An online home-appliance brand wants a robot vacuum cleaner that maps rooms with a lidar. Its buyers have hard floors, rugs, door sills and low furniture. They want floors and skirting edges swept daily without attention.

They will empty the dust, clean the filters and clear hair from the brushes by hand. They should be able to change the battery with one screwdriver. The robot travels by parcel carrier, so nothing may shake loose, and worn parts must be replaceable at home rather than returned.

The brand also wants ultraviolet light on the floor underneath. A water tank, sold separately, will take the dust container's place. It wets a cloth on the floor, and the robot must supply it with air and detect it. The robot must never drive down stairs.

This is a middle-priced product, and cost matters. The maker is a plastics moulder with hand assembly lines. Its moulds may have slides on the outside, but no moving steel inside a part.

| Target or limit | Value |
|---|---|
| Yearly volume | 50,000 |
| Height | 115 mm at most |
| Circle swept by the rigid body when turning on the spot | 380 mm at most |
| Mass, ready to run | 4 kg at most |
| Suction at full power | 4,000 Pa |
| Supply and average power | 14.4 V, 25 W |
| Run on one charge, usual mode | 2.5 h |
| Travel speed | 0.25 m/s at least |
| Door sill to cross | 18 mm |
| Sweeping reach beyond the body's side | 10 mm at least |
| Dust held, filters fitted | 450 ml at least |
| Horizontal knock on the highest part from low furniture | 250 N |
| Existing dock | two contacts 78 mm apart, 19 V, 1 A |
| Existing adapter | 5.5 x 2.1 mm barrel plug |

---

## What the floor and the furniture ask

I take 3.5 kg as the working mass, or 34 N. On carpet I assume a rolling drag of 15 % of the weight, about 5 N. The hard cases are an 18 mm sill and a sofa edge that clears the deck but catches the lidar.

Heights are from the floor. y runs forward from the body's centre.

## Layout

| Choice | Taken | Rejected, and why |
|---|---|---|
| Outline | Round, radius 165.4 mm. The axle is 5 mm behind centre, so it sweeps 2 x 170.4 = 341 mm | D-shape of equal width: corners only 100 mm ahead of the axle sweep 2 x √(165² + 100²) = 386 mm |
| Battery | Eight 18650 cells in one layer under the main board | Two layers under the same board add 18.4 mm: 102 + 18.4 = 120 mm, over the limit |
| Dust bin | Slides out at the rear; its bay is open below | Lifting out at the top: the tank's cloth needs the open floor anyway, so the deck would need a second opening |
| Wheels | On sprung trailing arms | Fixed: the belly is 10 mm up, so on an 18 mm sill the wheels would hang 8 mm in the air |

The caster and battery lie ahead of the axle, with the roller and then the bin behind it. Two side brushes stand at x = ±104 and sweep a 75 mm radius. They reach 104 + 75 - 165.4 = 13.6 mm past the side.

## Getting over a sill

The bumper's lower edge is at 20.5 mm, so the sill passes under it and meets a 40° ramp at the nose. I estimate the centre of mass 21 mm ahead of the axle. Lifting the nose at the ramp then takes 34 x 21 / 153 = 4.7 N. With friction of 0.3 that needs about 7 N of push.

Each wheel has a 370-size motor and four spur stages: 30² x 44 x 42 / 13⁴ = 58.2:1.

- Rated torque: 5 mN m x 58.2 x 0.7 = 0.20 N m, or 6.2 N at the 33 mm tyre radius. The pair gives 12 N, against 7 N on the ramp and 5 N on carpet.
- Peak torque: 0.61 N m. Lifting a wheel's 14 N share over an 18 mm square edge takes 14 x 29.4 mm = 0.41 N m.
- Grip: that edge touches the tyre 29.4 mm ahead of the axle and 15 mm below it. With both wheels against it, friction alone would have to reach 29.4 / 15 = 2.0, and TPE gives about 1 at best. So the tread has 12 blocks, 2.5 mm deep, with 6 mm gaps straight across the tyre; in staggered rows, one row's blocks would hold the edge out of the other's gaps. An edge that drops into a gap reaches its floor, √(30.5² - 15²) = 26.6 mm ahead of the axle. The block above then hooks 29.4 - 26.6 = 2.8 mm over the sill's top and bears straight down on it. Before release, the blocks must have climbed the edge in a test; on hard floors the wheels sink about 0.15 mm between them, which may cost some noise.
- Speed: 5,000 / 58.2 = 86 rpm, or 0.30 m/s.

The arm is 55 mm long and falls 28°, which drops the wheel 26 mm. A 1 N/mm spring, stretched 20.5 mm, acts 27 mm above the pivot: 20.5 x 27 / 55 = 10 N at the wheel. That is below the 14 N share, so on flat floor the arm rests on its upper stop and the ride height is fixed. At full drop only about 4 N is left.

A 688 ball bearing beside the wheel and a plain journal in the arm's cover carry the output shaft.

## Brushing and suction

The roller's 395-size motor drives through 42 x 26 / (12 x 13) = 7:1. That gives 1,286 rpm and 9.5 mN m x 7 x 0.85 = 0.057 N m. Bristles and blades reach 19 mm from an axis 18.5 mm up, so they press 0.5 mm into the floor. Each side brush has a bought 50:1 gearmotor of 0.04 N m, or 0.5 N at the bristle tips.

Air passes the roller, bin, mesh, sponge and HEPA filter, then a flat duct, the blower and a side grille. The blower is bought, rated at 4,000 Pa and 36 W, and stands on rubber grommets. Its exhaust duct hangs on it and touches neither chassis nor grille, so it cannot bridge the grommets.

The bin's inner floor is about 12,100 mm² and its depth about 50 mm, which gives 600 ml. The filter tray takes about 80 ml of that.

## When the lidar meets a sofa

A fixed cap could wedge unnoticed. This cap slides 2 mm on four posts and works a switch. At the end of the slots each post takes 250 / 4 = 62.5 N. The lever up to the cap's roof is 22.5 mm, so a 7.4 mm root sees 62.5 x 22.5 / 40 = 35 MPa. PC-ABS yields at about 55 MPa.

The bumper moves 3.5 mm against two 0.2 N/mm springs, with an optical lever switch on each side. Three infrared sensors look down for stairs.

## Materials and what the moulds demand

At 50,000 a year a steel mould per plastic piece is justified. Most deep walls lean 0.6°. With no moving steel inside a part, the barbs are formed through openings or by a stepped parting line.

| Pieces | Material | Process |
|---|---|---|
| Chassis, upper shell, bumper, strip, turret cover, battery cover | PC-ABS, for knocks | injection moulding |
| Arm cases and covers, wheel housings, gearbox | PA6-GF30, for stiff shaft seats | injection moulding |
| Gears | acetal; PA6 for the third and step gears | injection moulding |
| Roller tube, guard, brush housing, ducts, bin lid, filter frame, wheel hubs | ABS | injection moulding; tube then drilled for tufts |
| Caster fork, side brush hubs | PA6 | injection moulding |
| Caster wheel, bearing block, turret ring, bin latch | acetal | injection moulding |
| Bin body, bin fascia, keys, sensor windows | PC | injection moulding |
| Ultraviolet windows | acrylic | injection moulding |
| Tyres | TPE | moulded over the hubs |
| Blades, scraper | rubber | pressed |
| Gaskets, seals; top plate | foam; PC sheet | die cutting |
| Charging pads; turret disc | brass; aluminium | stamping |
| Caster stem; springs | steel | cold heading; coiling |

Motors, blower, lidar, pump, battery, bearings, switches and sensors are bought.

## Leads

The main board lies over the battery with sockets round its edges, so leads run outward to every side. Plugs with the same pitch and pin count carry the same kind of lead. The wheel leads end on the motors' tails, close to the arms' pivot axis. Leads to the lidar, turret switch and keys have a loop, so the top can be lifted and unplugged. The main switch cuts every drive off from the battery.

## Building and servicing

1. Build the wheel modules, gearbox, roller, bin and top aside.
2. Fit windows, sensors, lamps, caster and side motors to the chassis.
3. Add wheel modules, their housings and springs, then roller housing, blower, pump, duct and board.
4. Fit bumper and strip, bin, top, battery, roller, guard and side brushes.

The owner presses two catches to remove the guard, then slides the roller 4.6 mm sideways and out. Side brushes pull off. The battery cover has two screws. The filters' frame unclips from the bin's lid. A tyre comes only with its hub, once the top and the wheel's housing are off; owners must try that before release.

## Check against the brief

| Target | Verdict |
|---|---|
| Volume 50,000 | Mostly moulded, die-cut and stamped; line time to be tested |
| Height 115 mm | Met: 102 mm |
| Turning circle 380 mm | Met: 341 mm |
| Mass 4 kg | Not shown: 3.5 kg is my assumption; the pieces must be summed |
| 4,000 Pa | Blower rated for it, with no reserve for losses; to be tested at the mouth, and a shortfall needs a stronger blower |
| 14.4 V, 25 W | Voltage met; average power to be tested |
| 2.5 h | To be tested with the average power; at 25 W a new pack gives 14.4 x 5.2 / 25 = 3.0 h |
| 0.25 m/s | Met: 0.30 m/s |
| 18 mm sill | Not yet met on a square edge: torque suffices, friction alone does not; the blocks' hold on the edge is to be tested before release |
| Reach 10 mm | Met: 13.6 mm |
| 450 ml | Met: about 520 ml |
| 250 N knock | 35 MPa in the posts without the notch at their sharp roots, which need a fillet; bending of the cap's 2 mm roof round them, and shock, to be tested |
| Dock and plug | Met: pads 78 mm apart, 5.5 x 2.1 mm socket. Charging takes 16.8 V x 1 A = 16.8 W of 19 W; whether the rest covers losses and electronics is to be measured; if not, the charging current must be lowered |
| Stairs | To be tested; no sensor looks down at the rear, so the robot may reverse only over floor it has just covered |
| Ultraviolet light, water tank | Two lamps, an air pump with its nozzle, and two contacts are fitted; to be tested with the tank. The drop switches must put the lamps out when the robot is lifted |
| Parcel carriage | Not shown: machine screws have a locking patch, but snaps and press fits need a drop and vibration test |
| Cost | Not costed; parts, moulds and line time must be added up before moulds are ordered |

I accept these trade-offs:

- Full suction adds 26 W and cuts the run to about 1.5 h.
- The roller housing is fixed, so it does not follow uneven floors.

These stay open:

- The side gearmotors have no seal against hair, and a jam shows only as motor current. Their shafts need a seal.
- There are 96 screws, which is a lot of hand work. The costing must show which of them snaps should replace.

design.py (build123d, millimetres) builds the pieces and their assembly, and ends with product, the parts list, where each made piece names the folder of its shop programs. Its other words: bodies: what moves as one, the first standing still; joins: how the copies of a body hold; joints: a tree, each at 0 in the pose drawn; after: joints that move first; stops: copies that meet at the end of a range; couples: gears, screws, belts and cables; followers: pushed along until they touch; rolls: how it runs on the floor; springs: their two ends; cables: drawn only; order: each copy with the way it comes from, and how far; show: about six seconds of the product at work; along: threaded on before the wire is fixed; limbs: a latch, tab or flap that bends as part of its piece; yearly: how many are made in a year; spec: the ratings, loads, sizes and flows of such a product; drives: what moves each axis. Part 1 of 4:

FILE: design.py
"""Robot vacuum cleaner with lidar turret. z is up, the floor at z = 0, +y is forward."""

import math
from functools import cache

from build123d import *


DRAFT = 0.6  # degrees, on moulded walls
LEAN = math.tan(math.radians(DRAFT))
wall, slim, thin = 3, 2.5, 1.8  # chassis; its bin bay, wells and pockets; inner mouldings
pilot, clear = 2.3, 3.2  # holes for 2.9 thread-forming screws
small_pilot, small_clear = 1.75, 2.4  # for 2.2
switch_pilot = 1.6  # for 2
SIDES = (1, -1)  # right, left

# Body
body_r, flat_r, nose_r = 163.6, 137, 154.3
belly_z, rim_z, ledge_z, seam_z = 10, 22, 24.4, 60  # heights
floor_z = belly_z + wall
under_z, deck_z, top_z = 75.5, 78.5, 80.5
plate_r = 151
nose_ramp_at, nose_ramp_angle = (141, 12), 40  # y, z: it lifts the nose over a 20 mm sill
shell_screws = [(s * x, y) for x, y in ((60, 112.5), (147, -21), (120, -78)) for s in SIDES]
port_angles, side_port_w, side_port_z = (-21, 206), 44, 34  # switch panel and exhaust grille
speaker_at, speaker_z = (-123.5, -57.5), 19.5

# Bumper
bumper_r, bumper_z, bumper_gap, bumper_t = 165.4, 20.5, 7, 2.6
bumper_travel = 3.5
lip_z, strip_z, strip_seat = 73, 22, 0.4
strip_screw_r, strip_screw_angles = 161, (1, 39, 82, 98, 141, 179)
fin_x, striker_y, striker_z = 40, 140, 29  # guide fins and their cross plates
bumper_spring_x, bumper_spring_z, bumper_spring_d, bumper_spring_l = 36, 33.5, 6, 16
bumper_spring_wire, bumper_spring_free = 0.4, 19.5
bumper_switch_at, bumper_foot_angles = (49.5, 130.9, 30.5), (5, 30)
switch_hole_x, switch_h, lever_pivot, lever_l, lever_angle, lever_swing = 3.25, 5.8, (-5.4, 5.5), 12, 16.5, 19
eye_w, eye_h, eye_z = 32, 8, 66  # infrared window
eye_screws, eye_seat_z = [(s * 9, 153.3) for s in SIDES], 64
strip_notch_r = 161.4  # round the side cliff sensors: room for the bumper to yaw when a flank is knocked

# Turret and keys
lidar_y, turret_r, turret_z, disc_r, disc_t = 49, 36, 102, 32, 0.5
turret_posts = [(x, lidar_y + y) for x in (22.6, -22.6) for y in (22.6, -22.6)]
turret_travel, turret_post_d, turret_spigot_d, turret_ring_z, turret_ring_t = 2, 7, 5.6, 73.4, 1.9  # the cover gives way to low furniture
turret_switch_at, turret_striker_y, turret_spring_at = (49.5, 43.9, 67.2), 53, (-46, 53, 72.4)
lidar_screws = [(x, y) for x in (30, -30) for y in (30, -30)]
lidar_z, lidar_motor_y, belt_z = 68, 46, 3
head_pulley_r, motor_pulley_r = 25, 4
key_y, key_pitch, key_d, panel_w, panel_h, panel_flange_t = 124, 25, 15, 50, 25, 1.2
key_board_z, key_board_w, key_board_h, key_screw_x = deck_z - 9.6, 62, 22, 27

# Underside
cover_w, cover_h, cover_y, cover_t = 160, 91, 59.3, 2
cover_screws, cover_tab_x = [(30, 97), (-30, 97)], 46
bay_w, bay_h, bay_y, bay_z = 148.4, 71.2, 52.8, 34  # battery bay
cell_d, cell_l, cell_z = 18.4, 65, 22.2
battery_contacts_at, battery_pins, battery_pin_l, battery_plate_z = (38, 21.3), (-4, 0, 4), 11, cell_z + 7
pad_x, pad_y, pad_w, pad_h, pad_t, plinth_z = 39, 120, 21, 17, 0.5, 9
pad_tab_w, pad_tab_h, pad_bend_r, pad_fold = 6, 7, 0.5, 2.3
pad_z = plinth_z - pad_t - pad_bend_r
lamp_x, lamp_y, lamp_w, lamp_h, lamp_screw_x, lamp_z = 43, 2, 43, 10, 27, 17
cliffs = [(90, 149.5, bumper_z), (13, 151.3, 13.5), (167, 151.3, 13.5)]  # angle, radius, height
cliff_w, cliff_h, cliff_bar = 26.4, 8, 1.4  # the bar parts the emitter's window from the receiver's
lens_w, lens_x = (cliff_w - cliff_bar) / 2, (cliff_w + cliff_bar) / 4
cliff_ear, cliff_ear_z, cliff_hands = (18.5, -5), 14, (1, 1, -1)

# Caster
caster_y, caster_well_r, caster_well_z, caster_boss_z = 118, 24, 33, 41
caster_trail, caster_r, caster_w = 8, 12.5, 20.6
fork_r, fork_skid_z, fork_roof_z, stem_d = 22.8, 5, 26.3, 4

# Wheel modules: an arm's own frame has x forward, z outboard, and its origin on the pivot
wheel_x, wheel_r, tyre_w, hub_w, hub_r, treads = 108, 33, 18.5, 21, 28, 12
arm_x, pivot_y, arm_l, arm_drop = 119.8, 50, 55, 28
axle_y = pivot_y - arm_l
arm_nose_r, arm_end_r, arm_wall, arm_depth, arm_cover_t = 14, 18.6, 1.5, 13.5, 1.7
arm_taper = math.degrees(math.asin((arm_end_r - arm_nose_r) / arm_l))
arm_screws = [(-16, 11.8), (-16, -11.8), (-43, 14.4), (-43, -14.4)]
fine_m, final_m, pinion_teeth, idler_teeth, third_teeth, final_teeth = 0.5, 0.7, 13, 30, 44, 42
wheel_ratio = idler_teeth**2 * third_teeth * final_teeth / pinion_teeth**4
idler_step = fine_m * (pinion_teeth + idler_teeth) / 2
gear_u = [-idler_step, -2 * idler_step, -2 * idler_step - fine_m * (pinion_teeth + third_teeth) / 2]
gear_z, gear_top = [2.3, 6, 3], [9.3, 13, 12.9]
saddle_x, outer_saddle_x, stub_d = 110.5, 136.6, 8
hood_screws = [(126.5, -33), (104, 69.5), (89, 22)]
spring_x, spring_z, spring_front, spring_rear, spring_d = 132.1, 60, 55, -19.5, 7.5
wheel_spring_wire, wheel_spring_free = 1, 54
hood_roof_z = wheel_r + arm_end_r + thin + 0.1
drop_switch_at, drop_finger_at = (121, 38.8, 56), (8.5, 24)  # at the full drop the finger holds the lever's tip 5.3 from the switch's holes
arm_stop_u = -7.4  # where the arm's lug meets the housing's roof at the full drop
gear_pin_z, gear_pin_l, gear_recess, motor_screw_pitch = 0.6, 14, 1.2, 17

# Side brushes
brush_x, brush_y, brush_r, brush_hub_r, brush_angle = 104, 90, 75, 11.5, -5
brush_seat_z, brush_motor_at = 27, (-17, 14)
brush_ears = [(-33, 19), (-17, -5), (14, -12)]
brush_hex, brush_barb_z, brush_arm_r, brush_arm_top, mound_z = 4.8, 6, 24.8, 7, 8.2
tuft_root, tuft_z, tuft_t, tuft_droop = 17, 5.4, 1.4, 10  # free, the tips reach 5 below the floor

# Roller: the gearbox's own frame has x toward the motor, z outboard, and its origin on the roller's axis
roller_y, roller_z, roller_r, core_r = -37, 18.5, 19, 8.5  # bristles and blades press 0.5 into the floor, about 0.8 once the weight flattens the tyres
roller_ends, tunnel_r, tunnel_ends = (-70.5, 74), 20.8, (-84.3, 79.5)
row_tufts, row_pitch, row_twist, row_lead, tuft_hole = 24, 5.2, 1.35, 65, 2  # twist in degrees a mm; the row's apex leads its blade's middle
blade_half, blade_sweep, blade_t, roller_turn = 30, 4.5, 2, -100
blade_seat, blade_tongue = 2, (9, 21)  # depth of a blade's groove; where its tongues go through the core's wall
gearbox_x, gearbox_angle, gearbox_depth = tunnel_ends[1] + thin, 62, 12
roller_m, roller_pinion_teeth, roller_wheel_teeth, roller_step_teeth, roller_out_teeth = 0.8, 12, 42, 13, 26
roller_ratio = roller_wheel_teeth * roller_out_teeth / (roller_pinion_teeth * roller_step_teeth)
step_u = roller_m * (roller_step_teeth + roller_out_teeth) / 2
motor_u = step_u + roller_m * (roller_pinion_teeth + roller_wheel_teeth) / 2
gearbox_lugs, drive_hex, roller_motor_l = [(27, 20.5), (27, -20.5)], 6.8, 47
housing_screws, housing_foot_z = [(25, -10), (-76, -10), (-89.8, -52)], 20
throat_w, throat_h, throat_z, throat_y = 50, 13, 30.5, -68.4
guard_x, guard_w, guard_front, guard_rear, guard_z = -2.5, 167, -11.7, -68.3, 5
mouth_x, mouth_w, mouth_front, mouth_rear = 2.5, 148, -16.6, -55.5
scraper_screws, scraper_y, scraper_z = [mouth_x + x for x in (-61.5, -22, 22, 61.5)], -61, 8.3
catch_x, guard_hook_x, sill_z = [mouth_x + s * 41.5 for s in SIDES], 55, 20
catch_y, catch_z, catch_span, catch_t = -65.9, 7.6, 33, 1  # a catch's leaf
step_pin_z, step_pin_d, step_bush_d, lip_y, lip_tip_z = -4, 3, 5, -52.3, -0.5  # the scraper's lip presses on the floor
scraper_bar_l, scraper_bar_top = 134, scraper_z + 3.25

# Air way
fan_at, fan_r, fan_z, fan_h, fan_turn, outlet_v = (-47, -2), 34, 42, 16.8, 201, 28.8
fan_posts = [(-37, 35.5), (-84, 11), (-8, -5.5)]
eyelet_l = 5.1
outlet_w, outlet_h, exhaust_from, exhaust_to = 14.6, 13.6, 31, 111  # the exhaust duct hangs on the blower's grommets, clear of chassis and grille
duct_w, duct_y, duct_z, duct_sill_z, duct_top = 86, -68.1, 60.8, 63.5, 73.3
duct_screws = [(-54, -54), (36, -48)]
gasket_t, duct_cover_t = 3, 1.7

# Pump and contacts for the water tank, which can take the bin's place
pump_at, pump_d, pump_z, pump_ear_z, pump_spout_z, pump_top = (8, 1), 24.4, 21, 43, 37, 70.3
pump_screws = [(8, 19.5), (-8, 9)]
nozzle_at, tank_contacts_at = (8, 49), (-14, 49)  # x, z
contacts_w, contacts_h, back_plate_t, tank_pins = 12, 5, 1.7, (-3, 3)

# Bin: 600 ml to its rim, 520 ml under the filters
bin_half, bin_front, bin_r, bin_rim_z, bin_top, bin_wall = 97.9, -70.6, 155.5, 62, 75.1, 2.3
bin_notch_half, bin_notch_y = 35, -138
bin_screws = [(s * x, y) for x, y in ((65.5, -143.8), (27.8, -140.3)) for s in SIDES]
rail_w, rim_w, seal_t, seal_gap, frame_t = 2.8, 1.6, 2, 1.4, 1.5  # both foam seals are squeezed by 30 %
frame_z = bin_rim_z + seal_gap
lid_z = frame_z + frame_t + seal_gap
hinge_x, hinge_y, hinge_z, knuckle_r, knuckle_w, lid_swing = 80, -66.6, lid_z + 0.3, 2.7, 6, 185  # the lid flaps right over
body_hole_d, lid_hole_d, lid_pin_l, lid_pin_knurl = 2.2, 2.06, 14, 2.15  # the hinge pins turn in the body, and their knurl bites into the lid
lid_catch_x, lid_catch_y, lid_barb_w, lid_barb, lid_lip_y = (19.4, 31), -143.4, 5, 1.1, -150
lid_lug_gap, lid_barb_slope = 0.3, 25  # the barbs' backs slope, so that they slide off the lugs as the lip is lifted
frame_clip_y, frame_clip_w, frame_clip_z, bin_pull = -100, 12, 73, 190
filter_plan = [(-75, -75.5), (-92, -102), (-72, -122), (72, -122), (92, -102), (75, -75.5)]
filter_z = 53.6
mesh_t, sponge_t, hepa_t = 0.5, 3, 9
ball_y, ball_d, ball_z = -149.5, 10, 6.5
latch_y, latch_z, latch_travel, latch_spring_y = bin_notch_y - 0.8, 46, 3, -141.9
latch_spring_d, latch_spring_wire, latch_spring_free = 6, 0.5, 27

# Boards
board_w, board_h, board_y, board_z, board_t = 144, 66, 74, 41.5, 1.6
board_screws = [(s * 55, y) for y in (57, 85) for s in SIDES]
board_rests = [(25, 52), (25, 88)]
socket_z = board_z + board_t + 6
VH, XH, PH, ZH, PICO = 3.96, 2.5, 2, 1.5, 1.25  # pitches of the plug series; only leads of one kind and voltage share a series and a pin count
sockets = {  # x, y, pins, series
    "battery": (38, 47.5, 3, VH), "main switch": (50, 47.5, 2, VH), "roller": (60.5, 46, 2, XH), "jack": (24.5, 46, 3, XH), "right lamp": (14, 46, 2, ZH),
    "pump": (5, 46, 2, PH), "tank": (-5, 46, 3, PH), "left lamp": (-15, 46, 2, ZH), "fan": (-26.5, 46, 4, XH), "speaker": (-61, 46, 2, PICO), "lidar": (-48, 46, 4, PH),
    "right wheel": (67.5, 60, 6, PH), "right drop": (67.5, 72.5, 3, PH), "right cliff": (67.5, 82.5, 4, ZH), "right brush": (67.5, 92, 2, PH),
    "left wheel": (-67.5, 60, 6, PH), "left drop": (-67.5, 72.5, 3, PH), "left cliff": (-67.5, 82.5, 4, ZH), "left brush": (-67.5, 92, 2, PH),
    "turret": (56, 102, 3, ZH), "right bumper": (47, 102, 3, ZH), "pads": (36, 102, 3, XH), "front cliff": (24, 102, 4, ZH),
    "left bumper": (-47, 102, 3, ZH), "eye": (-37, 102, 6, ZH), "keys": (-24, 102, 5, PH),
}


# ---------------------------------------------------------------- sketches and features

def polar(r, angle, about=(0, 0)):
    return about[0] + r * math.cos(math.radians(angle)), about[1] + r * math.sin(math.radians(angle))


def outline(points, r=0):
    """A polygon in the XY plane; a third number, or r, rounds a corner."""
    if sum(a[0] * b[1] - b[0] * a[1] for a, b in zip(points, [*points[1:], points[0]])) < 0:
        points = points[::-1]
    face = Face(Wire.make_polygon([p[:2] for p in points]))
    for p in points:
        if radius := p[2] if len(p) > 2 else r:
            face = face.fillet_2d(radius, [face.vertices().sort_by_distance((*p[:2], 0))[0]])
    return face


def grown(points, t):
    """An anticlockwise polygon moved out by t."""
    out = []
    for a, b, c in zip([points[-1], *points], points, [*points[1:], points[0]]):
        m, n = (Vector(q[1] - p[1], p[0] - q[0]).normalized() for p, q in ((a, b), (b, c)))
        out.append(tuple(Vector(b) + (m + n) * (t / (1 + m.dot(n))))[:2])
    return out


def oblong(w, h, x=0, y=0, r=0):
    return outline([(x - w / 2, y - h / 2), (x + w / 2, y - h / 2), (x + w / 2, y + h / 2), (x - w / 2, y + h / 2)], r)


def hexagon(flats):
    return outline([polar(flats / math.sqrt(3), a) for a in range(0, 360, 60)])


def hull(*circles):
    """The outline of a band drawn round circles (x, r) that stand on the x axis, from left to right."""
    turns = [math.degrees(math.acos((ra - rb) / (xb - xa))) for (xa, ra), (xb, rb) in zip(circles, circles[1:])]
    arc = lambda x, r, a, b: Edge.make_three_point_arc(*(polar(r, v, (x, 0)) for v in (a, (a + b) / 2, b)))
    edges = [arc(*circles[0], turns[0], 360 - turns[0]), arc(*circles[-1], -turns[-1], turns[-1])]
    for s in SIDES:
        edges += [Edge.make_line(polar(a[1], s * v, (a[0], 0)), polar(b[1], s * v, (b[0], 0))) for a, b, v in zip(circles, circles[1:], turns)]
        edges += [arc(*c, s * a, s * b) for c, a, b in zip(circles[1:], turns, turns[1:])]
    face = Face(Wire(edges))
    return face if face.normal_at().Z > 0 else -face


def teeth(module, count, pinion=False):
    """Involute teeth at 20 degrees, shifted +0.3 on a pinion and -0.3 on its wheel. A pinion's tooth points to -x, a wheel's gap to +x."""
    shift, pressure, backlash = 0.3 if pinion else -0.3, math.radians(20), 0.08 * module
    pitch = module * count / 2
    base, tip, root = pitch * math.cos(pressure), pitch + module * (1 + shift), pitch - module * (1.25 - shift)
    involute = lambda a: math.tan(a) - a
    half = lambda r: math.degrees((math.pi / 2 + 2 * shift * math.tan(pressure) - backlash / module) / count + involute(pressure) - involute(math.acos(min(base / r, 1))))
    edges, step = [], 360 / count
    for k in range(count):
        a = k * step + (180 if pinion else step / 2)
        rise, fall = ([polar(r, a + s * half(r)) for r in (root, (max(root, base) + tip) / 2, tip)] for s in (-1, 1))
        edges += [Edge.make_three_point_arc(*rise), Edge.make_line(rise[2], fall[2]), Edge.make_three_point_arc(*fall[::-1]), Edge.make_line(fall[0], polar(root, a + step - half(root)))]
    return Face(Wire(edges))


def prism(face, z0, z1, draft=DRAFT):
    """The sketch at z0, extruded to z1; it narrows on the way by the draft."""
    solid = Solid.extrude(face.moved(Pos(0, 0, z0)), (0, 0, z1 - z0))
    walls = [f for f in solid.faces() if abs(f.normal_at().Z) < 0.01]
    return solid.draft(walls, Plane((0, 0, z0), z_dir=(0, 0, z1 - z0)), draft) if draft else solid


def block(x0, x1, y0, y1, z0, z1):
    return Solid.make_box(abs(x1 - x0), abs(y1 - y0), abs(z1 - z0), Plane((min(x0, x1), min(y0, y1), min(z0, z1))))


def rod(d, z0, z1, at=(0, 0)):
    return Solid.make_cylinder(d / 2, abs(z1 - z0), Plane((*at[:2], min(z0, z1))))


def boss(d, root, tip, at=(0, 0)):
    """A drafted round of diameter d at its tip: a boss, or the pin that cores a hole."""
    return Solid.make_cone(d / 2 + LEAN * abs(tip - root), d / 2, abs(tip - root), Plane((*at[:2], root), z_dir=(0, 0, tip - root)))


def pilot_hole(d, mouth, end, at=(0, 0), lean=LEAN):
    """A cored hole for a thread-forming screw or, without lean, for a pressed pin, with its lead-in."""
    way = math.copysign(1, end - mouth)
    return turned([(0, mouth), (d / 2 + 0.35, mouth), (d / 2, mouth + 0.35 * way), (d / 2 - lean * abs(end - mouth), end), (0, end)], at)


def rib(p, q, root, tip, t=1.4):
    """A drafted rib from p to q, t thick at its tip."""
    side = Vector(q[1] - p[1], p[0] - q[0]).normalized() * (t / 2)
    return prism(outline([tuple(Vector(e) + side * s)[:2] for e, s in ((p, 1), (q, 1), (q, -1), (p, -1))]), tip, root, -DRAFT)


def turned(profile, at=(0, 0)):
    """A profile of (r, z) revolved about an upright axis."""
    return Solid.revolve(Plane.XZ * outline(profile), 360, Axis.Z).moved(Pos(*at))


def across(profile, x0, x1):
    """A profile of (y, z) extruded along x."""
    return Solid.extrude(Plane.YZ.offset(x0) * outline(profile), (x1 - x0, 0, 0))


def pair(*shapes):
    """Features of the right side, and their mirror images."""
    return [copy for shape in shapes for copy in (shape, shape.mirror(Plane.YZ))]


def common(a, b):
    return Compound((a & b).solids())


def cut(*features):
    add(list(features), mode=Mode.SUBTRACT)


def facing_rear(y, z=0):
    """A sketch plane whose normal points to the rear."""
    return Plane((0, y, z), x_dir=(1, 0, 0), z_dir=(0, -1, 0))


# ---------------------------------------------------------------- chassis

def rear_zone(t=0):
    """All that lies behind the bumper gaps, less t."""
    return prism(outline(grown([(-200, -200), (200, -200), (200, -23), (140, -5.4), (-140, -5.4), (-200, -23)], -t)), 0, 90, -3.5)


def bin_bay(t=0, top=seam_z + 5):
    half, front = bin_half + 1.4, bin_front + 2
    plan = [(half, front), (-half, front), (-half, -114), (-130, -144), (-130, -200), (130, -200), (130, -144), (half, -114)]
    return prism(outline(grown(plan, t)), 5, top)


def cliff_place(angle, r, z=0):
    return Pos(*polar(r, angle), z) * Rot(0, 0, angle - 90)


def brush_mound(t):
    """The kidney-shaped swelling behind a side brush, which keeps its bristles down; the hub's arms pass 1.2 under it."""
    ring, half, low, high, start, sweep = 15, 13, mound_z + t, 12.4 + t, 170, 120
    bend = (half**2 + (high - low) ** 2) / (2 * (high - low))
    mid = (half / 2, low + bend - math.sqrt(bend**2 - half**2 / 4))
    side = Face(Wire([Edge.make_three_point_arc((0, low), mid, (half, high)), *Wire.make_polygon([(half, high), (half - 0.4, high + 2), (0, high + 2), (0, low)], close=False).edges()]))
    whole = Face(Wire([Edge.make_three_point_arc((-half, high), (0, low), (half, high)), *Wire.make_polygon([(half, high), (half - 0.4, high + 2), (0.4 - half, high + 2), (-half, high)], close=False).edges()]))
    bow = Solid.revolve(Plane.XZ * whole.moved(Pos(ring, 0)), sweep, Axis.Z)
    end = Solid.revolve(Plane.XZ * side, 180, Axis.Z)
    mound = bow.fuse(end.moved(Pos(ring, 0) * Rot(0, 0, 180)), end.moved(Rot(0, 0, sweep) * Pos(ring, 0)))
    return mound.moved(Pos(brush_x + 1, brush_y - 3.5) * Rot(0, 0, start))


def dish(t, r=body_r, top=seam_z):
    """The revolved underside, t inside its skin: flat, then rising to the rim, with a steeper ramp at the nose."""
    rise = (rim_z - belly_z) / (body_r - 0.4 - flat_r)
    foot = r - LEAN * (seam_z - rim_z)
    ramp = block(-70, 70, -15, 25, -15, t).moved(Pos(0, *nose_ramp_at) * Rot(nose_ramp_angle, 0, 0))
    return turned([(0, belly_z + t), (flat_r - 0.22 * t, belly_z + t), (foot - t, belly_z + rise * (foot - flat_r) + 0.64 * t), (r - t + LEAN * (top - seam_z), top), (0, top)]) - ramp


@cache
def chassis_body(t):
    """The chassis as one solid, t inside its skin."""
    e = t * slim / wall
    with BuildPart() as body:
        add(dish(t, top=seam_z + t))
        cut(turned([(147.7 - e, 5), (151 - 0.83 * e, ledge_z + e), (nose_r - t, ledge_z + e), (nose_r + 0.45 - t, 65), (180, 65), (180, 5)]) - rear_zone(t))
        add([prism(oblong(cliff_w + 6.6 - 2 * e, cliff_h + 1.2 + 2 * w * (1 - t / wall), r=3.5 - e), e, seam_z + t - c[2], -DRAFT).moved(cliff_place(*c)) for c, w in zip(cliffs, (slim, thin, thin))])
        cut(prism(oblong(cliff_w + 0.2 + 1.6 * e, cliff_h + 0.2 + 1.6 * e, r=1.1 + 0.8 * e), e, -12, -DRAFT).moved(cliff_place(*cliffs[0])))
        add(pair(brush_mound(0.96 * t)))
        if not t:
            add(pair(boss(2 * brush_hub_r + 9, brush_seat_z, belly_z - 0.5, (brush_x, brush_y))))
        cut(bin_bay(e), prism(oblong(cover_w + 0.6 + 2 * t, cover_h + 0.6 + 2 * t, 0, cover_y, 5 + t), 5, belly_z + cover_t + t))
        cut(prism(oblong(bay_w + 2 * t, bay_h + 2 * t, 0, bay_y, 1 + t), 5, bay_z + t), boss(2 * (caster_well_r + t) - 0.5, 5, caster_well_z + t, (0, caster_y)))
        cut(*pair(boss(2 * brush_hub_r + 1.6 + 2.8 * t, 5, brush_seat_z - wall + t, (brush_x, brush_y))), *[boss(6.2 + 1.3 * e, 5, seam_z - wall + t, p) for p in shell_screws])
    return body.part


def side_port(t=0):
    """The notch in the side wall for the switch panel or the exhaust grille, about the x axis."""
    return prism(oblong(30, side_port_w - 2 * t, body_r, 0), side_port_z, seam_z + 1, -DRAFT)


def chassis_notches():
    """Cut down from the seam: side ports, bumper fin slots, the seat of the brush housing's back plate, and room for the guard's catches and the bin's hinges."""
    notch = lambda w, x, y, z: prism(oblong(w, 8, x, y), z, seam_z + 1, -DRAFT)
    fin_slot = prism(oblong(2.1, 14, fin_x, 150), striker_z - 0.1, seam_z + 1, -DRAFT)
    return [*[side_port().rotate(Axis.Z, a) for a in port_angles], *pair(fin_slot, notch(knuckle_w + 3, hinge_x + knuckle_w / 2, -68, seam_z - 3.5)), notch(116, mouth_x, -68, sill_z), *[notch(10, x, -68, floor_z) for x in catch_x]]


def cover_tab_slots():
    return pair(block(cover_tab_x - 6.5, cover_tab_x + 6.5, 9, 16, floor_z, 17), block(cover_tab_x - 6.5, cover_tab_x + 6.5, 13.6, 17.5, 11, 17))


def well_walls():
    """Round the right wheel, up to the pivot; the two saddles carry the arm."""
    lines = [((94.9, 31), (94.9, -41.3)), ((94.9, -40.4), (121.8, -40.4)), ((120.9, -40.4), (120.9, -25.5)), ((120.9, -26.4), (138.4, -26.4))]
    walls = [rib(p, q, 11.5, wheel_r, thin) for p, q in lines]
    walls += [rib((outer_saddle_x + 1.1, -26), (outer_saddle_x + 1.1, 58), 12.4, wheel_r, 2.2), rib((saddle_x + 1.25, 37.5), (saddle_x + 1.25, 68), 8, wheel_r, 2.5), rib((95, 37.4), (113, 37.4), 11.5, 20, thin)]
    pivot = Plane.YZ.location * Pos(pivot_y, wheel_r)
    return walls[0].fuse(*walls[1:]).cut(rod(2 * arm_nose_r - 0.1, 105, 116).moved(pivot), rod(stub_d + 0.3, 134, 140).moved(pivot))


bumper_switch_screws, drop_switch_screws, turret_switch_screws = ([(x + s * switch_hole_x, y) for s in SIDES] for x, y, _ in (bumper_switch_at, drop_switch_at, turret_switch_at))


def chassis_ribs():
    """Right side: they tie the wells, the bays and the side wall together."""
    lines = [((22, 105.5), (60.5, 105.5), 37), ((44, 90), (44, 105.5), 37), ((60, 90), (60, 108.5), 37), ((60, 116.5), (60, 141), 56), ((63, 115), (84, 128), 56), ((20, 133), (25, 151), 40),
             ((76, 70), (102, 70), 30), ((76, 22), (87, 22), 30), ((95, -41), (100.5, -67), 30), ((101, -74), (117, -76.5), 38), ((123, -80), (137, -86), 31), ((101, -92), (132, -92), 31),
             ((101, -104), (123, -104), 55), ((138, -21), (143, -21), 31), (polar(141, -14), polar(161.5, -14), 31), (polar(150, -21), polar(161.5, -21), 31)]
    return [rib(p, q, 8, top, 1.7) for p, q, top in lines]


def port_guides():
    """With the side wall they make a groove for each end of a port plate's flange."""
    lines = [((157.7, 8.2), (157.7, 10)), ((156.9, 10), (161.5, 10))]
    return [rib(*(polar(r, port + s * a) for r, a in line), 8, seam_z - 4, 1.6) for port in port_angles for s in SIDES for line in lines]


cliff_screws = [(cliff_place(*c) * Pos(hand * cliff_ear[0], cliff_ear[1], cliff_ear_z)).position for c, hand in zip(cliffs, cliff_hands)]


def bumper_seats():
    """Right side: the spring's trough, the ribs that guide and stop the fin, and the switch's posts."""
    x, back, stop = bumper_spring_x, striker_y - bumper_spring_l, striker_y - bumper_travel
    seats = [rib((x + s * 4.1, back - 1), (x + s * 4.1, stop - 0.1), 11.5, bumper_spring_z + 5) for s in SIDES]
    seats += [rib((x - 4.6, back - 0.9), (x + 4.6, back - 0.9), 11.5, bumper_spring_z + 5, thin), rib((x, back - 1), (x, stop - 1), 11.5, bumper_spring_z - bumper_spring_d / 2)]
    seats += [rib((fin_x + s * 3, striker_y + 1.75), (fin_x + s * 3, 148 - s * 0.8), 16, striker_z + 18) for s in SIDES]
    seats += [boss(4.6, 12, bumper_switch_at[2], p) for p in bumper_switch_screws]
    return seats


def grommet_guides():
    """Three fins on each of two posts centre the blower by its grommets until the screws are in."""
    seat_z, top = fan_z - 2, fan_z - 0.9
    seat = [(0, seat_z), (4.55, seat_z), (4.6, top - 0.5), (5.1, top), (0, top)]
    return [rib(polar(2.5, a, p), polar(6, a, p), root, top) - turned(seat, p) for p, root in zip(fan_posts, (bay_z + 1, 11.5)) for a in (30, 150, 270)]


@cache
def make_chassis():
    brush_screws = [(brush_x + x, brush_y + y) for x, y in brush_ears]
    lamp_screws = [(lamp_x + s * lamp_screw_x, lamp_y) for s in SIDES]
    both = lambda places: [(s * x, y) for x, y in places for s in SIDES]
    # place, top, bottom of the pilot hole
    posts = [(p, wheel_r, 15) for p in both(hood_screws)] + [(p, brush_seat_z, 17) for p in both(brush_screws)] + [(p, housing_foot_z, 12) for p in housing_screws]
    posts += [(p, fan_z - 2, 20) for p in fan_posts[1:]] + [(p, board_z, bay_z + 0.6) for p in board_screws]
    with BuildPart() as chassis:
        add(chassis_body(0))
        cut(chassis_body(wall))
        inside = [*pair(well_walls(), *bumper_seats(), *chassis_ribs()), *[boss(5.6, 8, top, p) for p, top, _ in posts], boss(5.6, bay_z + 1, fan_z - 2, fan_posts[0])]
        inside += [*[boss(4.6, 11.5, lamp_z, p) for p in both(lamp_screws)], *[boss(6, 13, 22.5, p) for p in cover_screws], boss(9, caster_well_z + 1, caster_boss_z, (0, caster_y))]
        inside += [boss(25, 11.5, speaker_z, speaker_at) - boss(21.6, speaker_z + 1, 11, speaker_at)]
        inside += [boss(5.6, root, pump_ear_z, p) for p, root in zip(pump_screws, (bay_z + 1, 11.5))] + [boss(2.6, bay_z + 1, board_z, p) for p in both(board_rests)] + [rib((-10, 91.3), (10, 91.3), 13, bay_z + 1.5, 2.4)]
        inside += [*port_guides(), *grommet_guides(), *[boss(4.6, 8, p.Z, (p.X, p.Y)) for p in cliff_screws]]
        add(common(inside[0].fuse(*inside[1:]), chassis_body(wall / 2)))
        # raised panel under the charging pads, with its two lead-in ramps
        plinth = [(54.5, 107.5, 2), (54.5, 133, 1), (52, 133), (54, 137), (21, 145.5), (25, 133), (20, 133), (20, 107.5)]
        add(pair(common(prism(outline(plinth), 5, 19, 0), dish(0).moved(Pos(0, 0, plinth_z - belly_z)) - dish(1)) - boss(2 * caster_well_r + 1, 5, 20, (0, caster_y))))
        add(pair(rib((brush_x - 1.5, brush_y + brush_hub_r + 2.5), (brush_x - 1.5, brush_y + brush_hub_r + 6), 17, belly_z + 0.5, 1.2)))  # ahead of each side brush's collar
        add([boss(9, caster_well_z + 1, caster_well_z - 0.4, (0, caster_y)), *pair(prism(oblong(pad_w - 2.4, pad_h - 0.6, pad_x, pad_y, 1), plinth_z + 1, pad_z + pad_t))])
        cut(*chassis_notches(), *cover_tab_slots())
        cut(prism(oblong(24, 4, 0, bay_y + bay_h / 2 - 0.8, 1), 5, bay_z))  # thins the wall between battery bay and caster well
        wheel_opening = [(96.2, -37, 1.5), (119.3, -37, 1.5), (119.3, -21.5), (136.3, -21.5, 2), (136.3, 45, 1.5), (115, 45, 1.5), (115, 36), (96.2, 36, 1.5)]
        front, rear, (bar_left, bar_right) = roller_y + tunnel_r, roller_y - tunnel_r, (mouth_x + s * (scraper_bar_l / 2 + 0.3) for s in (-1, 1))
        roller_opening = [(tunnel_ends[0], front), (tunnel_ends[0], rear), (bar_left, rear), (bar_left, -66), (bar_right, -66), (bar_right, rear), (80, rear), (80, -50.3), (93.7, -50.3), (93.7, -19.2), (80, -19.2), (80, front)]
        cut(*pair(prism(outline(wheel_opening), 5, 19, 0)), prism(outline(roller_opening), 9, floor_z + 0.3, 0))
        dropped = Plane.YZ.location * Pos(pivot_y, wheel_r, arm_x) * Rot(0, 0, arm_drop + arm_taper)
        cut(*pair(block(-20, -6, -arm_nose_r - 0.5, -8, -0.5, 16.5).moved(dropped)))  # clears the arm at its full drop
        cut(*[prism(oblong(lens_w, cliff_h, s * lens_x, 0, 1), -1, slim + 1, 0).moved(cliff_place(*c)) for c in cliffs for s in SIDES], *[pilot_hole(small_pilot, p.Z, p.Z - 6.5, (p.X, p.Y)) for p in cliff_screws])
        cut(*pair(prism(oblong(lamp_w, lamp_h, lamp_x, lamp_y, 0.5), 9, floor_z, 0), prism(oblong(3.6, 9, 103.8, -82, 1.2), 9, floor_z, 0), block(guard_hook_x - 6, guard_hook_x + 6, -14.6, guard_front + 0.05, 9, floor_z)))
        cut(*pair(*[prism(oblong(1.1, pad_tab_w + 0.3, pad_x + s * (pad_w / 2 - 0.45), pad_y), pad_z, floor_z + 0.5, 0) for s in SIDES], rod(9, 20, 30, (brush_x, brush_y))))
        cut(*[rod(2, 9, 18, p) for p in (speaker_at, *[polar(4.6, 18 + 72 * k, speaker_at) for k in range(5)])])
        cut(*[rod(clear, 55, 61, p) for p in shell_screws], rod(stem_d + 0.15, 30, 45, (0, caster_y)), prism(oblong(contacts_w + 4.2, contacts_h + 0.2, *battery_contacts_at), bay_z - 1, bay_z + wall, 0))
        cut(*[pilot_hole(pilot, top, end, p) for p, top, end in posts], pilot_hole(pilot, fan_z - 2, bay_z - 0.2, fan_posts[0]), *[pilot_hole(pilot, pump_ear_z, bay_z + 0.9, p) for p in pump_screws])
        cut(*[pilot_hole(small_pilot, lamp_z, 11.1, p) for p in both(lamp_screws)], *[pilot_hole(switch_pilot, bumper_switch_at[2], 24.5, p) for p in both(bumper_switch_screws)], *[pilot_hole(pilot, belly_z + cover_t, 21, p) for p in cover_screws])
    return chassis.part


def make_battery_cover():
    with BuildPart() as cover:
        with BuildSketch(Plane.XY.offset(belly_z)):
            with Locations((0, cover_y)):
                RectangleRounded(cover_w, cover_h, 5)
            with Locations((0, caster_y)):
                Circle(caster_well_r + 0.3, mode=Mode.SUBTRACT)
        extrude(amount=cover_t)
        cut(prism(oblong(104, 71, 0, 52.7, 1.5), belly_z, belly_z + 0.3, 0))  # field for the rating label
        add(pair(across([(13.9, 11), (15.5, 11), (15.5, floor_z + 1.7), (11.4, floor_z + 1.7), (11.4, floor_z + 0.7), (12, floor_z + 0.1), (13.9, floor_z + 0.1)], cover_tab_x - 6, cover_tab_x + 6)))
        add([rib((x, 24), (x, 85), 11.5, cell_z - cell_d / 2) for x in (-3.5 * cell_d, -1.5 * cell_d, 1.5 * cell_d, 3.5 * cell_d)])
        cut(*[rod(clear, 9, 13, p) for p in cover_screws], *[rod(6.2, 9, belly_z + 0.8, p) for p in cover_screws])
    return cover.part


def make_battery_pad():
    with BuildPart() as pad:
        with BuildSketch():
            RectangleRounded(120, 16, 2)
        extrude(amount=4)
    return pad.part


def charging_pad(folded):
    """Its tabs go through the chassis straight, and are then folded over inside."""
    x, top, outer = pad_w / 2, floor_z + pad_t - pad_z, pad_bend_r + pad_t
    tip = [(x, top, outer), (x - pad_fold, top), (x - pad_fold, top - pad_t), (x - pad_t, top - pad_t, pad_bend_r)] if folded else [(x, pad_tab_h), (x - pad_t, pad_tab_h)]
    half = [(x, 0, outer), *tip, (x - pad_t, pad_t, pad_bend_r)]
    with BuildPart() as pad:
        with BuildSketch(Plane.XZ):
            add(outline(half + [(-p[0], *p[1:]) for p in half[::-1]]))
        extrude(amount=pad_tab_w / 2, both=True)  # tabs
        with BuildSketch():
            RectangleRounded(pad_w, pad_h, 1.5)
            with Locations((x, 0), (-x, 0)):
                Rectangle(2 * outer, pad_tab_w + 2, mode=Mode.SUBTRACT)  # bend reliefs
        extrude(amount=pad_t)
    return pad.part


def make_charging_pad():
    return charging_pad(True)


def make_lamp_window():
    with BuildPart() as window:
        with BuildSketch():
            RectangleRounded(lamp_w - 0.2, lamp_h - 0.2, 0.5)
        extrude(amount=wall)
        with BuildSketch(Plane.XY.offset(wall)):
            RectangleRounded(lamp_w + 3, lamp_h + 3, 1)
        extrude(amount=1.3)
        cut(prism(oblong(lamp_w - 3.4, lamp_h - 3.4, r=0.5), wall + 1.3, 1.5, 2))
        add(pair(rib((lamp_w / 2, -4), (lamp_w / 2, 4), wall + 1, lamp_z - belly_z)))  # the lamp's board holds it down by these
    return window.part


def make_cliff_lens():
    """One for the emitter and one for the receiver; the sensor's case holds both down by their flanges."""
    with BuildPart() as lens:
        with BuildSketch():
            RectangleRounded(lens_w - 0.2, cliff_h - 0.2, 1)
        extrude(amount=slim)
        with BuildSketch(Plane.XY.offset(slim)):
            RectangleRounded(lens_w - 0.2, cliff_h + 0.9, 1)
        extrude(amount=1)
        cut(prism(oblong(lens_w - 2.4, cliff_h - 2.2, r=0.5), slim + 1, 1.3))
    return lens.part


def port_plate():
    """A piece of side wall that fills a port, with a flange behind the wall that wedges down into the chassis's grooves; the upper shell keeps it there."""
    ring = lambda r0, r1, z0: turned([(r0 - LEAN * (seam_z - z0), z0), (r1 - LEAN * (seam_z - z0), z0), (r1, seam_z - 0.07), (r0, seam_z)])
    foot, r = side_port_z - 2, body_r - wall
    wedge = turned([(r - 1.75, foot), (r - LEAN * (seam_z - foot), foot), (r, seam_z - 0.07), (r - 1.75 - LEAN * (seam_z - foot), seam_z)])
    flange = common(wedge, block(150, 170, -side_port_w / 2 - 3, side_port_w / 2 + 3, 0, 70))
    return common(ring(body_r - wall - 0.5, body_r, side_port_z), side_port(0.1)) + flange


port_mid_z, panel_face_x, rocker_y, jack_y = (side_port_z + seam_z) / 2, 156.5, -7, 12


def make_switch_panel():
    at = Plane.YZ.location * Pos(0, port_mid_z)
    with BuildPart() as panel:
        add(port_plate())
        add(prism(oblong(41.6, 22.6, r=3), 160.3, panel_face_x - 2, 1).moved(at))
        cut(prism(oblong(38, 19, r=1.5), panel_face_x, 170, -1).moved(at))
        cut(block(rocker_y - 9.6, rocker_y + 9.6, -6.45, 6.45, 150, 160).moved(at), rod(8.2, 150, 160, (jack_y, 0)).moved(at))  # 19.2 x 12.9 for a KCD1 rocker
    return panel.part


def make_exhaust_grille():
    at = Plane.YZ.location * Pos(0, port_mid_z + 1)
    with BuildPart() as grille:
        add(port_plate())
        cut(*[prism(oblong(2.4, 17, 4.2 * k, 0, 1), 157, 165, -1).moved(at) for k in range(-4, 5)])
    return grille.part


# ---------------------------------------------------------------- bumper

def eye_window(t=0, draft=-1, reach=170):
    return prism(oblong(eye_w - 2 * t, eye_h - 2 * t, r=2), -160, -reach, draft).moved(facing_rear(0, eye_z).location)


def bumper_wall(r0, r1):
    """A band that follows the bumper's draft, between two radii at its lower edge."""
    return turned([(r0, bumper_z), (r1, bumper_z), (r1 - LEAN * (deck_z - bumper_z), deck_z), (r0 - LEAN * (deck_z - bumper_z), deck_z)])


@cache
def make_bumper():
    top_r = bumper_r - LEAN * (deck_z - bumper_z)
    posts = [polar(strip_screw_r, a) for a in strip_screw_angles]
    with BuildPart() as bumper:
        with BuildSketch(Plane.XZ):
            add(outline([(bumper_r, bumper_z), (top_r, deck_z + 0.5, 4), (159.4, deck_z + 0.5, 1), (158.6, lip_z + 2.1), (151, lip_z + 2.1), (151, lip_z), (160, lip_z), (160.8, 76.2), (top_r - bumper_t, 76.2, 1), (bumper_r - bumper_t, strip_z + 2), (bumper_r - 2.1, strip_z + 2), (bumper_r - 2.05, bumper_z)]))
        revolve(axis=Axis.Z)
        cut(rear_zone(-bumper_gap))
        inside = turned([(0, 0), (top_r - 0.5, 0), (top_r - 0.5, 78), (160.2, 78), (159.5, lip_z + 1), (0, lip_z + 1)])
        add([common(boss(4.4, 76.6, strip_z + 2, p), inside) for p in posts])
        add(pair(*[common(rib(polar(151.5, a), polar(163.4, a), 76.6, seam_z + 0.1), inside) for a in bumper_foot_angles]))  # its ends slide on the chassis's wall
        # fins with cross plates: they guide it, seat its springs and work the switches
        add(pair(common(rib((fin_x, striker_y + 1), (fin_x, 158.3), 76.6, striker_z), inside), rib((32, striker_y + 0.75), (48, striker_y + 0.75), lip_z + 1, striker_z, 1.5),
                 prism(outline([(31, striker_y - 0.6), (50, striker_y - 0.6), (50, 146), (31, 151)]), lip_z, lip_z + 2.1, 0)))
        add([boss(4.2, lip_z + 1, eye_seat_z, p) for p in eye_screws])
        cut(eye_window(), *[pilot_hole(small_pilot, strip_z + 2, strip_z + 16, p) for p in posts], *[pilot_hole(small_pilot, eye_seat_z, lip_z, p) for p in eye_screws])
    return bumper.part


def strip_notches(t=0):
    """Round the three cliff sensors, grown by t."""
    side = prism(oblong(cliff_w + 15 + 2 * t, 24, r=5), 20, 25, 0).moved(Pos(0, 1) * cliff_place(*cliffs[1][:2]))
    nose = prism(oblong(cliff_w + 11 + 2 * t, cliff_h + 11 + 2 * t, 0, cliffs[0][1] + bumper_travel / 2, 4 + t), 20, 25, 0)
    return [nose, *pair(common(side, rod(2 * (strip_notch_r + t), 20, 25)))]


def make_bumper_strip():
    screws = [polar(strip_screw_r, a) for a in strip_screw_angles]
    with BuildPart() as strip:
        with BuildSketch(Plane.XY.offset(strip_z)):
            Circle(bumper_r - 2.3)
            Circle(nose_r + 0.6, mode=Mode.SUBTRACT)
            with Locations(*[(s * brush_x, brush_y + bumper_travel / 2) for s in SIDES]):
                Circle(18.6, mode=Mode.SUBTRACT)
        extrude(amount=2)
        band = rod(2 * bumper_r - 4.6, strip_z - 0.6, strip_z) - rod(2 * nose_r + 1.2, 20, 25)
        add([common(band, notch) for notch in strip_notches(1.2)])  # a bead stiffens each notch
        cut(*strip_notches(), rear_zone(-bumper_gap), *[rod(small_clear, 20, 25, p) for p in screws], *[rod(4.8, 20, strip_z + strip_seat, p) for p in screws])
        cut(*[block(157, 161.5, -0.6, 0.6, strip_z, strip_z + 0.8).rotate(Axis.Z, 90 + s * a) for a in (10, 40, 68) for s in SIDES])
    return strip.part


def make_bumper_window():
    with BuildPart() as window:
        add(common(bumper_wall(bumper_r - bumper_t - 0.4, bumper_r), eye_window(0.03, DRAFT)))
        add(common(bumper_wall(bumper_r - bumper_t - 1.2, bumper_r - bumper_t + 0.02), block(-eye_w / 2 - 2, eye_w / 2 + 2, 150, 170, eye_z - eye_h / 2 - 1.5, eye_z + eye_h / 2 + 1.5)))
    return window.part


# ---------------------------------------------------------------- upper shell, turret and keys

def shell_bay():
    return common(bin_bay(0, 80), block(-140, 140, -200, -100, 50, under_z))

@cache
def make_upper_shell():
    top_r = body_r - LEAN * (top_z - seam_z)
    lidar_bosses, bay_rib_y = [(x, lidar_y + y) for x, y in lidar_screws], hinge_y + 4.6
    with BuildPart() as shell:
        with BuildSketch(Plane.XZ):
            add(outline([(0, deck_z), (plate_r + 0.3, deck_z), (plate_r + 0.3, top_z), (156.4, top_z), (156.6, top_z - 0.8), (157.3, top_z - 0.8), (157.5, top_z - 0.2), (top_r, top_z - 0.6, 4.2), (body_r, seam_z),
                         (body_r - wall, seam_z), (top_r - wall, 76.8, 1.7), (nose_r + 1, 76.8), (nose_r + 0.5, under_z), (0, under_z)]))
        revolve(axis=Axis.Z)
        cut(rod(400, 50, 90) - rod(2 * nose_r, 50, 90) - rear_zone(), shell_bay())
        add(turned([(36.9, deck_z - 1), (38.2, deck_z - 1), (38.2, top_z - 0.3), (37.8, top_z + 0.2), (37, top_z + 0.2)], (0, lidar_y)))
        # underneath
        add([boss(6, under_z + 1, seam_z, p) for p in shell_screws] + [boss(5.6, under_z + 1, lidar_z, p) for p in lidar_bosses] + [boss(4.6, under_z + 1, key_board_z + board_t, (s * key_screw_x, key_y)) for s in SIDES])
        add(pair(rib((103.2, bay_rib_y), (103.2, -116), under_z + 1, seam_z + 0.3, thin), rib((47, bay_rib_y), (104, bay_rib_y), under_z + 1, seam_z + 0.3, thin), rib((88, bay_rib_y), (88, 108), under_z + 1, 71), rib((20, 108), (88.5, 108), under_z + 1, 71),
                 rib((60, lidar_y), (88, lidar_y), under_z + 1, 71), *[rib(polar(158.2, a), polar(r, a), 77.2, z, t) for a in (-7, -39.5) for r, z, t in ((body_r - wall - 0.3, seam_z - 3, 1.6), (161.6, seam_z, 1.7))]))
        seat_x, seat_y, seat_z = turret_spring_at
        add([rib((seat_x - 2.8, seat_y - 0.9), (seat_x + 2.8, seat_y - 0.9), under_z + 1, seat_z - 2.8, thin), *[boss(4.6, under_z + 1, turret_switch_at[2] + switch_h, p) for p in turret_switch_screws]])
        add(rod(14, under_z + 1, duct_top + duct_cover_t + 0.05, fan_at))  # holds the duct on the blower's gasket
        skirt = turned([(145, under_z + 1), (145.2, seam_z + 3), (146.8, seam_z + 3), (147, under_z + 1)])
        add(pair(common(skirt, block(60, 130, 76, 140, 50, 80)), rib((40, 108), (40, 132), under_z + 1, 70), rib((62, 115), (72, 126.5), under_z + 1, 64), rib((88, 90), (114.5, 90), under_z + 1, 68),
                 *[rib((88, y), (x, y), under_z + 1, 72.5) for x, y in ((144, 0), (150, -40))], rib((88, bay_rib_y), (144, bay_rib_y), under_z + 1, 68), rib((103, -92), (128, -92), under_z + 1, 64)))
        cut(rod(53.6, 70, 81, (0, lidar_y)), prism(oblong(panel_w + 4.3, panel_h + 4.3, 0, key_y, 14.5), deck_z - panel_flange_t, 81, 0), prism(oblong(panel_w - 5, panel_h - 5, 0, key_y, 9.5), 74, 81, 0), block(-7, 7, latch_y - 3.6, latch_y + 0.4, 74, 79))
        cut(*[prism(oblong(turret_spigot_d + 0.3, turret_spigot_d + 0.08 + turret_travel, x, y - turret_travel / 2, 2.7), 74, 79, 0) for x, y in turret_posts])  # their ends stop the turret cover
        cut(*[pilot_hole(switch_pilot, turret_switch_at[2] + switch_h, deck_z - 0.7, p) for p in turret_switch_screws], *[pilot_hole(pilot, seam_z, 76, p) for p in shell_screws], *[pilot_hole(pilot, lidar_z, 76.5, p) for p in lidar_bosses])
        cut(*[pilot_hole(small_pilot, key_board_z + board_t, 76.5, (s * key_screw_x, key_y)) for s in SIDES])
        pry_slot = [(plate_r, -3.5), (153, -3.5), (153, -0.6), (154.6, -0.6), (154.6, 0.6), (153, 0.6), (153, 3.5), (plate_r, 3.5)]
        cut(*[prism(outline(pry_slot), deck_z + 0.5, 81, 0).rotate(Axis.Z, a) for a in (-9, -90, -171)], block(-2.2, 2.2, plate_r, nose_r + 1, top_z - 0.3, 81))
    return shell.part


def make_top_plate():
    with BuildPart() as plate:
        with BuildSketch():
            Circle(plate_r)
            with Locations((0, lidar_y)):
                Circle(turret_r + 2.5, mode=Mode.SUBTRACT)
            with Locations((0, key_y)):
                SlotOverall(panel_w + 0.8, panel_h + 0.8, mode=Mode.SUBTRACT)
        extrude(amount=top_z - deck_z)
    return plate.part


def make_turret_cover():
    seat = turret_z - disc_t
    posts = [(x, y - lidar_y) for x, y in turret_posts]
    with BuildPart() as cover:
        with BuildSketch(Plane.XZ):
            add(outline([(0, seat), (disc_r + 0.15, seat), (disc_r + 0.15, turret_z), (33.2, turret_z), (turret_r - 0.1, turret_z - 1.6, 1), (turret_r, 94.5), (turret_r - 2, 94.5), (turret_r - 2.1, seat - 2, 1), (0, seat - 2)]))
        revolve(axis=Axis.Z)
        foot = turret_ring_z + turret_ring_t
        add([boss(d, root, tip, p) for p in posts for d, root, tip in ((turret_post_d, seat - 1.5, deck_z), (turret_spigot_d, deck_z + 1, foot))])  # the posts slide on the deck
        cut(*[pilot_hole(pilot, foot, seat - 3, p) for p in posts])
    return cover.part


def make_turret_ring():
    """Ties the cover's four posts together under the deck. Its left arm holds the spring, and its right arm works the switch."""
    x, y, z = turret_spring_at
    top, front, half = turret_ring_z + turret_ring_t, y + bumper_spring_l, bumper_spring_d / 2 + 0.2
    with BuildPart() as ring:
        with BuildSketch(Plane.XY.offset(turret_ring_z)):
            with Locations((0, lidar_y)):
                Circle(turret_r)
            with Locations((0, lidar_y + turret_travel / 2)):
                Circle(28, mode=Mode.SUBTRACT)  # clears the lidar's head at both ends of the travel
            add([oblong(17, 10, 39.5, turret_striker_y + 5), oblong(13, 12, x + 9, y + 8)])
        extrude(amount=turret_ring_t)
        add(rib((39, turret_striker_y + 0.9), (47.9, turret_striker_y + 0.9), turret_ring_z + 0.5, turret_switch_at[2], 1.66))
        add(prism(oblong(2 * half + 3.2, bumper_spring_l + 2.6, x, (y + front + 0.6) / 2, 0.5), top, z - half - 1.4))
        cut(prism(oblong(2 * half, 30, x, front - 15), z - half + 0.1, top + 1, -DRAFT), *[rod(clear, 70, 80, p) for p in turret_posts])
    return ring.part


def make_turret_disc():
    with BuildPart() as disc:
        with BuildSketch():
            Circle(disc_r)
            with Locations((0, -disc_r)):
                Circle(0.7, mode=Mode.SUBTRACT)
        extrude(amount=disc_t)
    return disc.part


def make_key_panel():
    with BuildPart() as panel:
        with BuildSketch():
            SlotOverall(panel_w, panel_h)
        extrude(amount=2.4)
        chamfer(panel.edges().group_by(Axis.Z)[-1], 0.5)
        with BuildSketch(Plane.XY.offset(2.4)):
            SlotOverall(panel_w - 3.6, panel_h - 3.6)
        extrude(amount=-0.4, mode=Mode.SUBTRACT)
        with GridLocations(key_pitch, 0, 2, 1):
            Hole(key_d / 2 + 0.2)
        with BuildSketch():
            SlotOverall(panel_w + 4, panel_h + 4)
            SlotOverall(panel_w - 4, panel_h - 4, mode=Mode.SUBTRACT)
        extrude(amount=-panel_flange_t)  # trapped between the deck and the top plate
    return panel.part


def make_key():
    with BuildPart() as key:
        with BuildSketch(Plane.XZ):
            add(outline([(0, 2.3), (key_d / 2, 2.3, 0.5), (key_d / 2, -0.3), (8.6, -0.3), (8.6, -1.4), (6.2, -1.4), (6.1, 0.9), (1.4, 0.9), (1.2, -3), (0, -3)]))  # flange and stem
        revolve(axis=Axis.Z)
    return key.part


def bare_board(w, h, holes, d):
    with BuildPart() as board:
        with BuildSketch():
            RectangleRounded(w, h, 3)
            with Locations(*holes):
                Circle(d / 2, mode=Mode.SUBTRACT)
        extrude(amount=board_t)
    return board.part


def make_key_board():
    return bare_board(key_board_w, key_board_h, [(s * key_screw_x, 0) for s in SIDES], 2.7)


def make_main_board():
    return bare_board(board_w, board_h, [(x, y - board_y) for x, y in board_screws], clear)


# ---------------------------------------------------------------- wheel modules
# Teeth and pins of all three gear trains get silicone grease before their cases are closed.

def arm_plan(t=0):
    return hull((-arm_l, arm_end_r - t), (0, arm_nose_r - t))


def bearing_nose():
    """Stands out from a gear case's wall round a 688 bearing, which goes in from inside; twelve crush ribs take up the moulding's tolerance."""
    seat = turned([(0, 1.6), (8.5, 1.6), (8.25, 1.2), (8.2, -3.7), (6.6, -3.7), (6.6, -6), (0, -6)])
    crush_rib = turned([(0, -3.7), (0.8, -3.7), (0.79, 0.2), (0.4, 1), (0, 1)], (8.755, 0))
    return turned([(0, 1), (10.2, 1), (10, -5.2), (0, -5.2)]), seat.cut(*[crush_rib.rotate(Axis.Z, a) for a in range(0, 360, 30)])


def make_right_arm_case():
    nose, seat = bearing_nose()
    u, v = spring_front - pivot_y, spring_z - wheel_r
    pin_seats = [(x, z + gear_recess - 0.1) for x, z in zip(gear_u, gear_z)]
    stop = [tuple(Vector(arm_stop_u, high).rotate(Axis.Z, -arm_drop))[:2] for high in (21.3, 17.5)]
    with BuildPart() as case:
        add(prism(arm_plan(), arm_depth, 0))
        cut(prism(arm_plan(arm_wall), arm_depth, arm_wall))
        add(turned([(12.35, 0.5), (arm_nose_r - 0.16, 0.5), (arm_nose_r - 0.27, -10.6), (13.4, -11), (12.5, -11)]))  # collar: the arm's inner pivot
        add([rib(polar(13.2, a), polar(15.5, a), 0.5, saddle_x + 2.8 - arm_x) for a in (150, 210)])  # take its end thrust
        add([nose.moved(Pos(-arm_l, 0)), *[boss(4, 1, z, (x, 0)) for x, z in pin_seats], *[boss(4.8, 1, arm_depth, p) for p in arm_screws]])
        with BuildSketch(Plane.XY.offset(arm_depth)):
            add(outline([(-4, 13.4), (3.5, 12.9), (9.4, 9.6), (u + 6.5, v - 6), (u + 6.5, v + 2.3, 3), (u - 2.4, v + 2.3, 2), (u - 2.4, v - 2.3, 2), (u + 0.6, v - 2.3), (u + 0.6, v - 4.2), *stop]))
            with Locations(Pos(u + 0.15, v + 0.1) * Rot(0, 0, 60) * Pos(2.5, 0)):
                SlotCenterToCenter(5, 1.3, mode=Mode.SUBTRACT)
        extrude(amount=-2.4)  # lug: the spring's hook drops into its open notch, and its back is the arm's lower stop
        add(boss(4, arm_depth - 1, 3, drop_finger_at))
        cut(seat.moved(Pos(-arm_l, 0)), rod(6.3, -1, 3), *[rod(clear, -1, 3, (0, s * motor_screw_pitch / 2)) for s in SIDES], *[pilot_hole(1.98, z, gear_pin_z, (x, 0), 0) for x, z in pin_seats])
        cut(*[pilot_hole(small_pilot, arm_depth, 2, p) for p in arm_screws])
    return case.part


def make_left_arm_case():
    with BuildPart() as case:
        add(make_right_arm_case())
        mirror(about=Plane.XZ, mode=Mode.REPLACE)
    return case.part


def make_arm_cover():
    top = arm_depth + arm_cover_t
    with BuildPart() as cover:
        add(prism(arm_plan(), arm_depth, top, 0))
        lap = prism(arm_plan(arm_wall + 0.1), arm_depth, arm_depth - 1.2, 0) - prism(arm_plan(arm_wall + 1.1), arm_depth, arm_depth - 1.2, 0)
        add(lap.cut(*[rod(5.4, 10, 14, p) for p in arm_screws]))  # laps into the case against dust
        add([*[boss(4, arm_depth + 0.5, z + 0.1, (u, 0)) for u, z in zip(gear_u, gear_top)], boss(9.4, arm_depth + 0.5, 9.4, (-arm_l, 0))])
        add(turned([(0, top), (5.2, top), (5.15, top + 1.2), (stub_d / 2, top + 1.2), (stub_d / 2 - 0.03, top + 3.6), (stub_d / 2 - 0.4, top + 4), (0, top + 4)]))  # the arm's outer pivot
        cut(boss(4.6, arm_depth, top + 2.2), pilot_hole(6.25, 9.4, 16, (-arm_l, 0)), *[pilot_hole(2.14, z + 0.1, gear_pin_z + gear_pin_l + 0.15, (u, 0)) for u, z in zip(gear_u, gear_top)])
        cut(*[rod(small_clear, 10, 20, p) for p in arm_screws], *[rod(4.6, top - 0.75, 20, p) for p in arm_screws])
    return cover.part


def lead_in(d, mouth, way):
    """The chamfer at the mouth of a bore."""
    return turned([(0, mouth), (d / 2 + 0.3, mouth), (d / 2 - 0.5, mouth + 0.8 * way), (0, mouth + 0.8 * way)])


def stepped_gear(bore, recess, *stages):
    """Stages (sketch, from, to) on one bore; the boss that carries its pin reaches into the recess."""
    with BuildPart() as gear:
        for sketch, z0, z1 in stages:
            extrude(sketch.moved(Pos(0, 0, z0)), amount=z1 - z0)
        Hole(bore / 2)
        cut(lead_in(bore, recess, 1), lead_in(bore, stages[-1][2], -1))
        if recess:
            cut(boss(4.4, 0, recess))
    return gear.part


def flatted(d):
    """A motor's D shaft: its flat is 0.5 deep."""
    return (Face(Wire.make_circle(d / 2)) & oblong(d, d + 1, -0.5)).face()


def motor_pinion(module, count, width, shaft):
    with BuildPart() as gear:
        with BuildSketch():
            add(teeth(module, count, True))
            add(flatted(shaft - 0.06), mode=Mode.SUBTRACT)
        extrude(amount=width)
        cut(lead_in(shaft, 0, 1))
    return gear.part


def make_wheel_pinion():
    return motor_pinion(fine_m, pinion_teeth, 3.6, 2)


def make_idler_gear():
    return stepped_gear(2.1, gear_recess, (teeth(fine_m, idler_teeth), 0, 3), (teeth(fine_m, pinion_teeth, True), 3, 7))


def make_third_gear():
    return stepped_gear(2.1, gear_recess, (teeth(final_m, pinion_teeth, True), 0, 6.7), (teeth(fine_m, third_teeth), 6.7, 9.9))


def two_flats(d, flats):
    return (Face(Wire.make_circle(d / 2)) & oblong(d + 1, flats)).face()


def make_axle_gear():
    with BuildPart() as gear:
        extrude(teeth(final_m, final_teeth).moved(Pos(0, 0, 3.3)), amount=5.9)
        cut(turned([(4.8, 3.3), (11.4, 3.3), (11.2, 5.1), (5, 5.1)]), turned([(4.6, 9.2), (11.4, 9.2), (11.2, 7.4), (4.8, 7.4)]))
        add(turned([(0, -6.5), (3.7, -6.5), (3.965, -6.2), (4.04, 1.3), (4.8, 1.3), (4.8, 4), (3.08, 4), (2.97, 14.6), (2.6, 15), (0, 15)]))
        add(prism(two_flats(7.4, 5.6), -6.5, -13.5))
        cut(boss(3, 15, -1.5), pilot_hole(pilot, -13.5, -3))
    return gear.part


def hub_rim():
    """The hub's envelope, which the tyre is moulded round."""
    return turned([(0, -hub_w / 2), (hub_r - 0.15, -hub_w / 2), (hub_r, -1), (hub_r + 1.4, -0.9), (hub_r + 1.4, 0.9), (hub_r, 1), (hub_r - 0.15, hub_w / 2), (0, hub_w / 2)])


def make_wheel_hub():
    shoulder = arm_x - wheel_x - 6.5
    with BuildPart() as hub:
        add(hub_rim())
        cut(*[boss(2 * hub_r - 4.4, s * hub_w / 2, z) for s, z in ((1, 0.2), (-1, -2))])
        add([boss(11.4, 0, shoulder), boss(11, -1, -4)])
        add([rib(polar(5, a), polar(hub_r - 1.5, a), root, tip) for a in range(0, 360, 60) for root, tip in ((0, shoulder - 0.5), (-1, -8))])
        cut(prism(two_flats(7.5, 5.7), shoulder, shoulder - 7.2), rod(clear, -10, 0))
    return hub.part
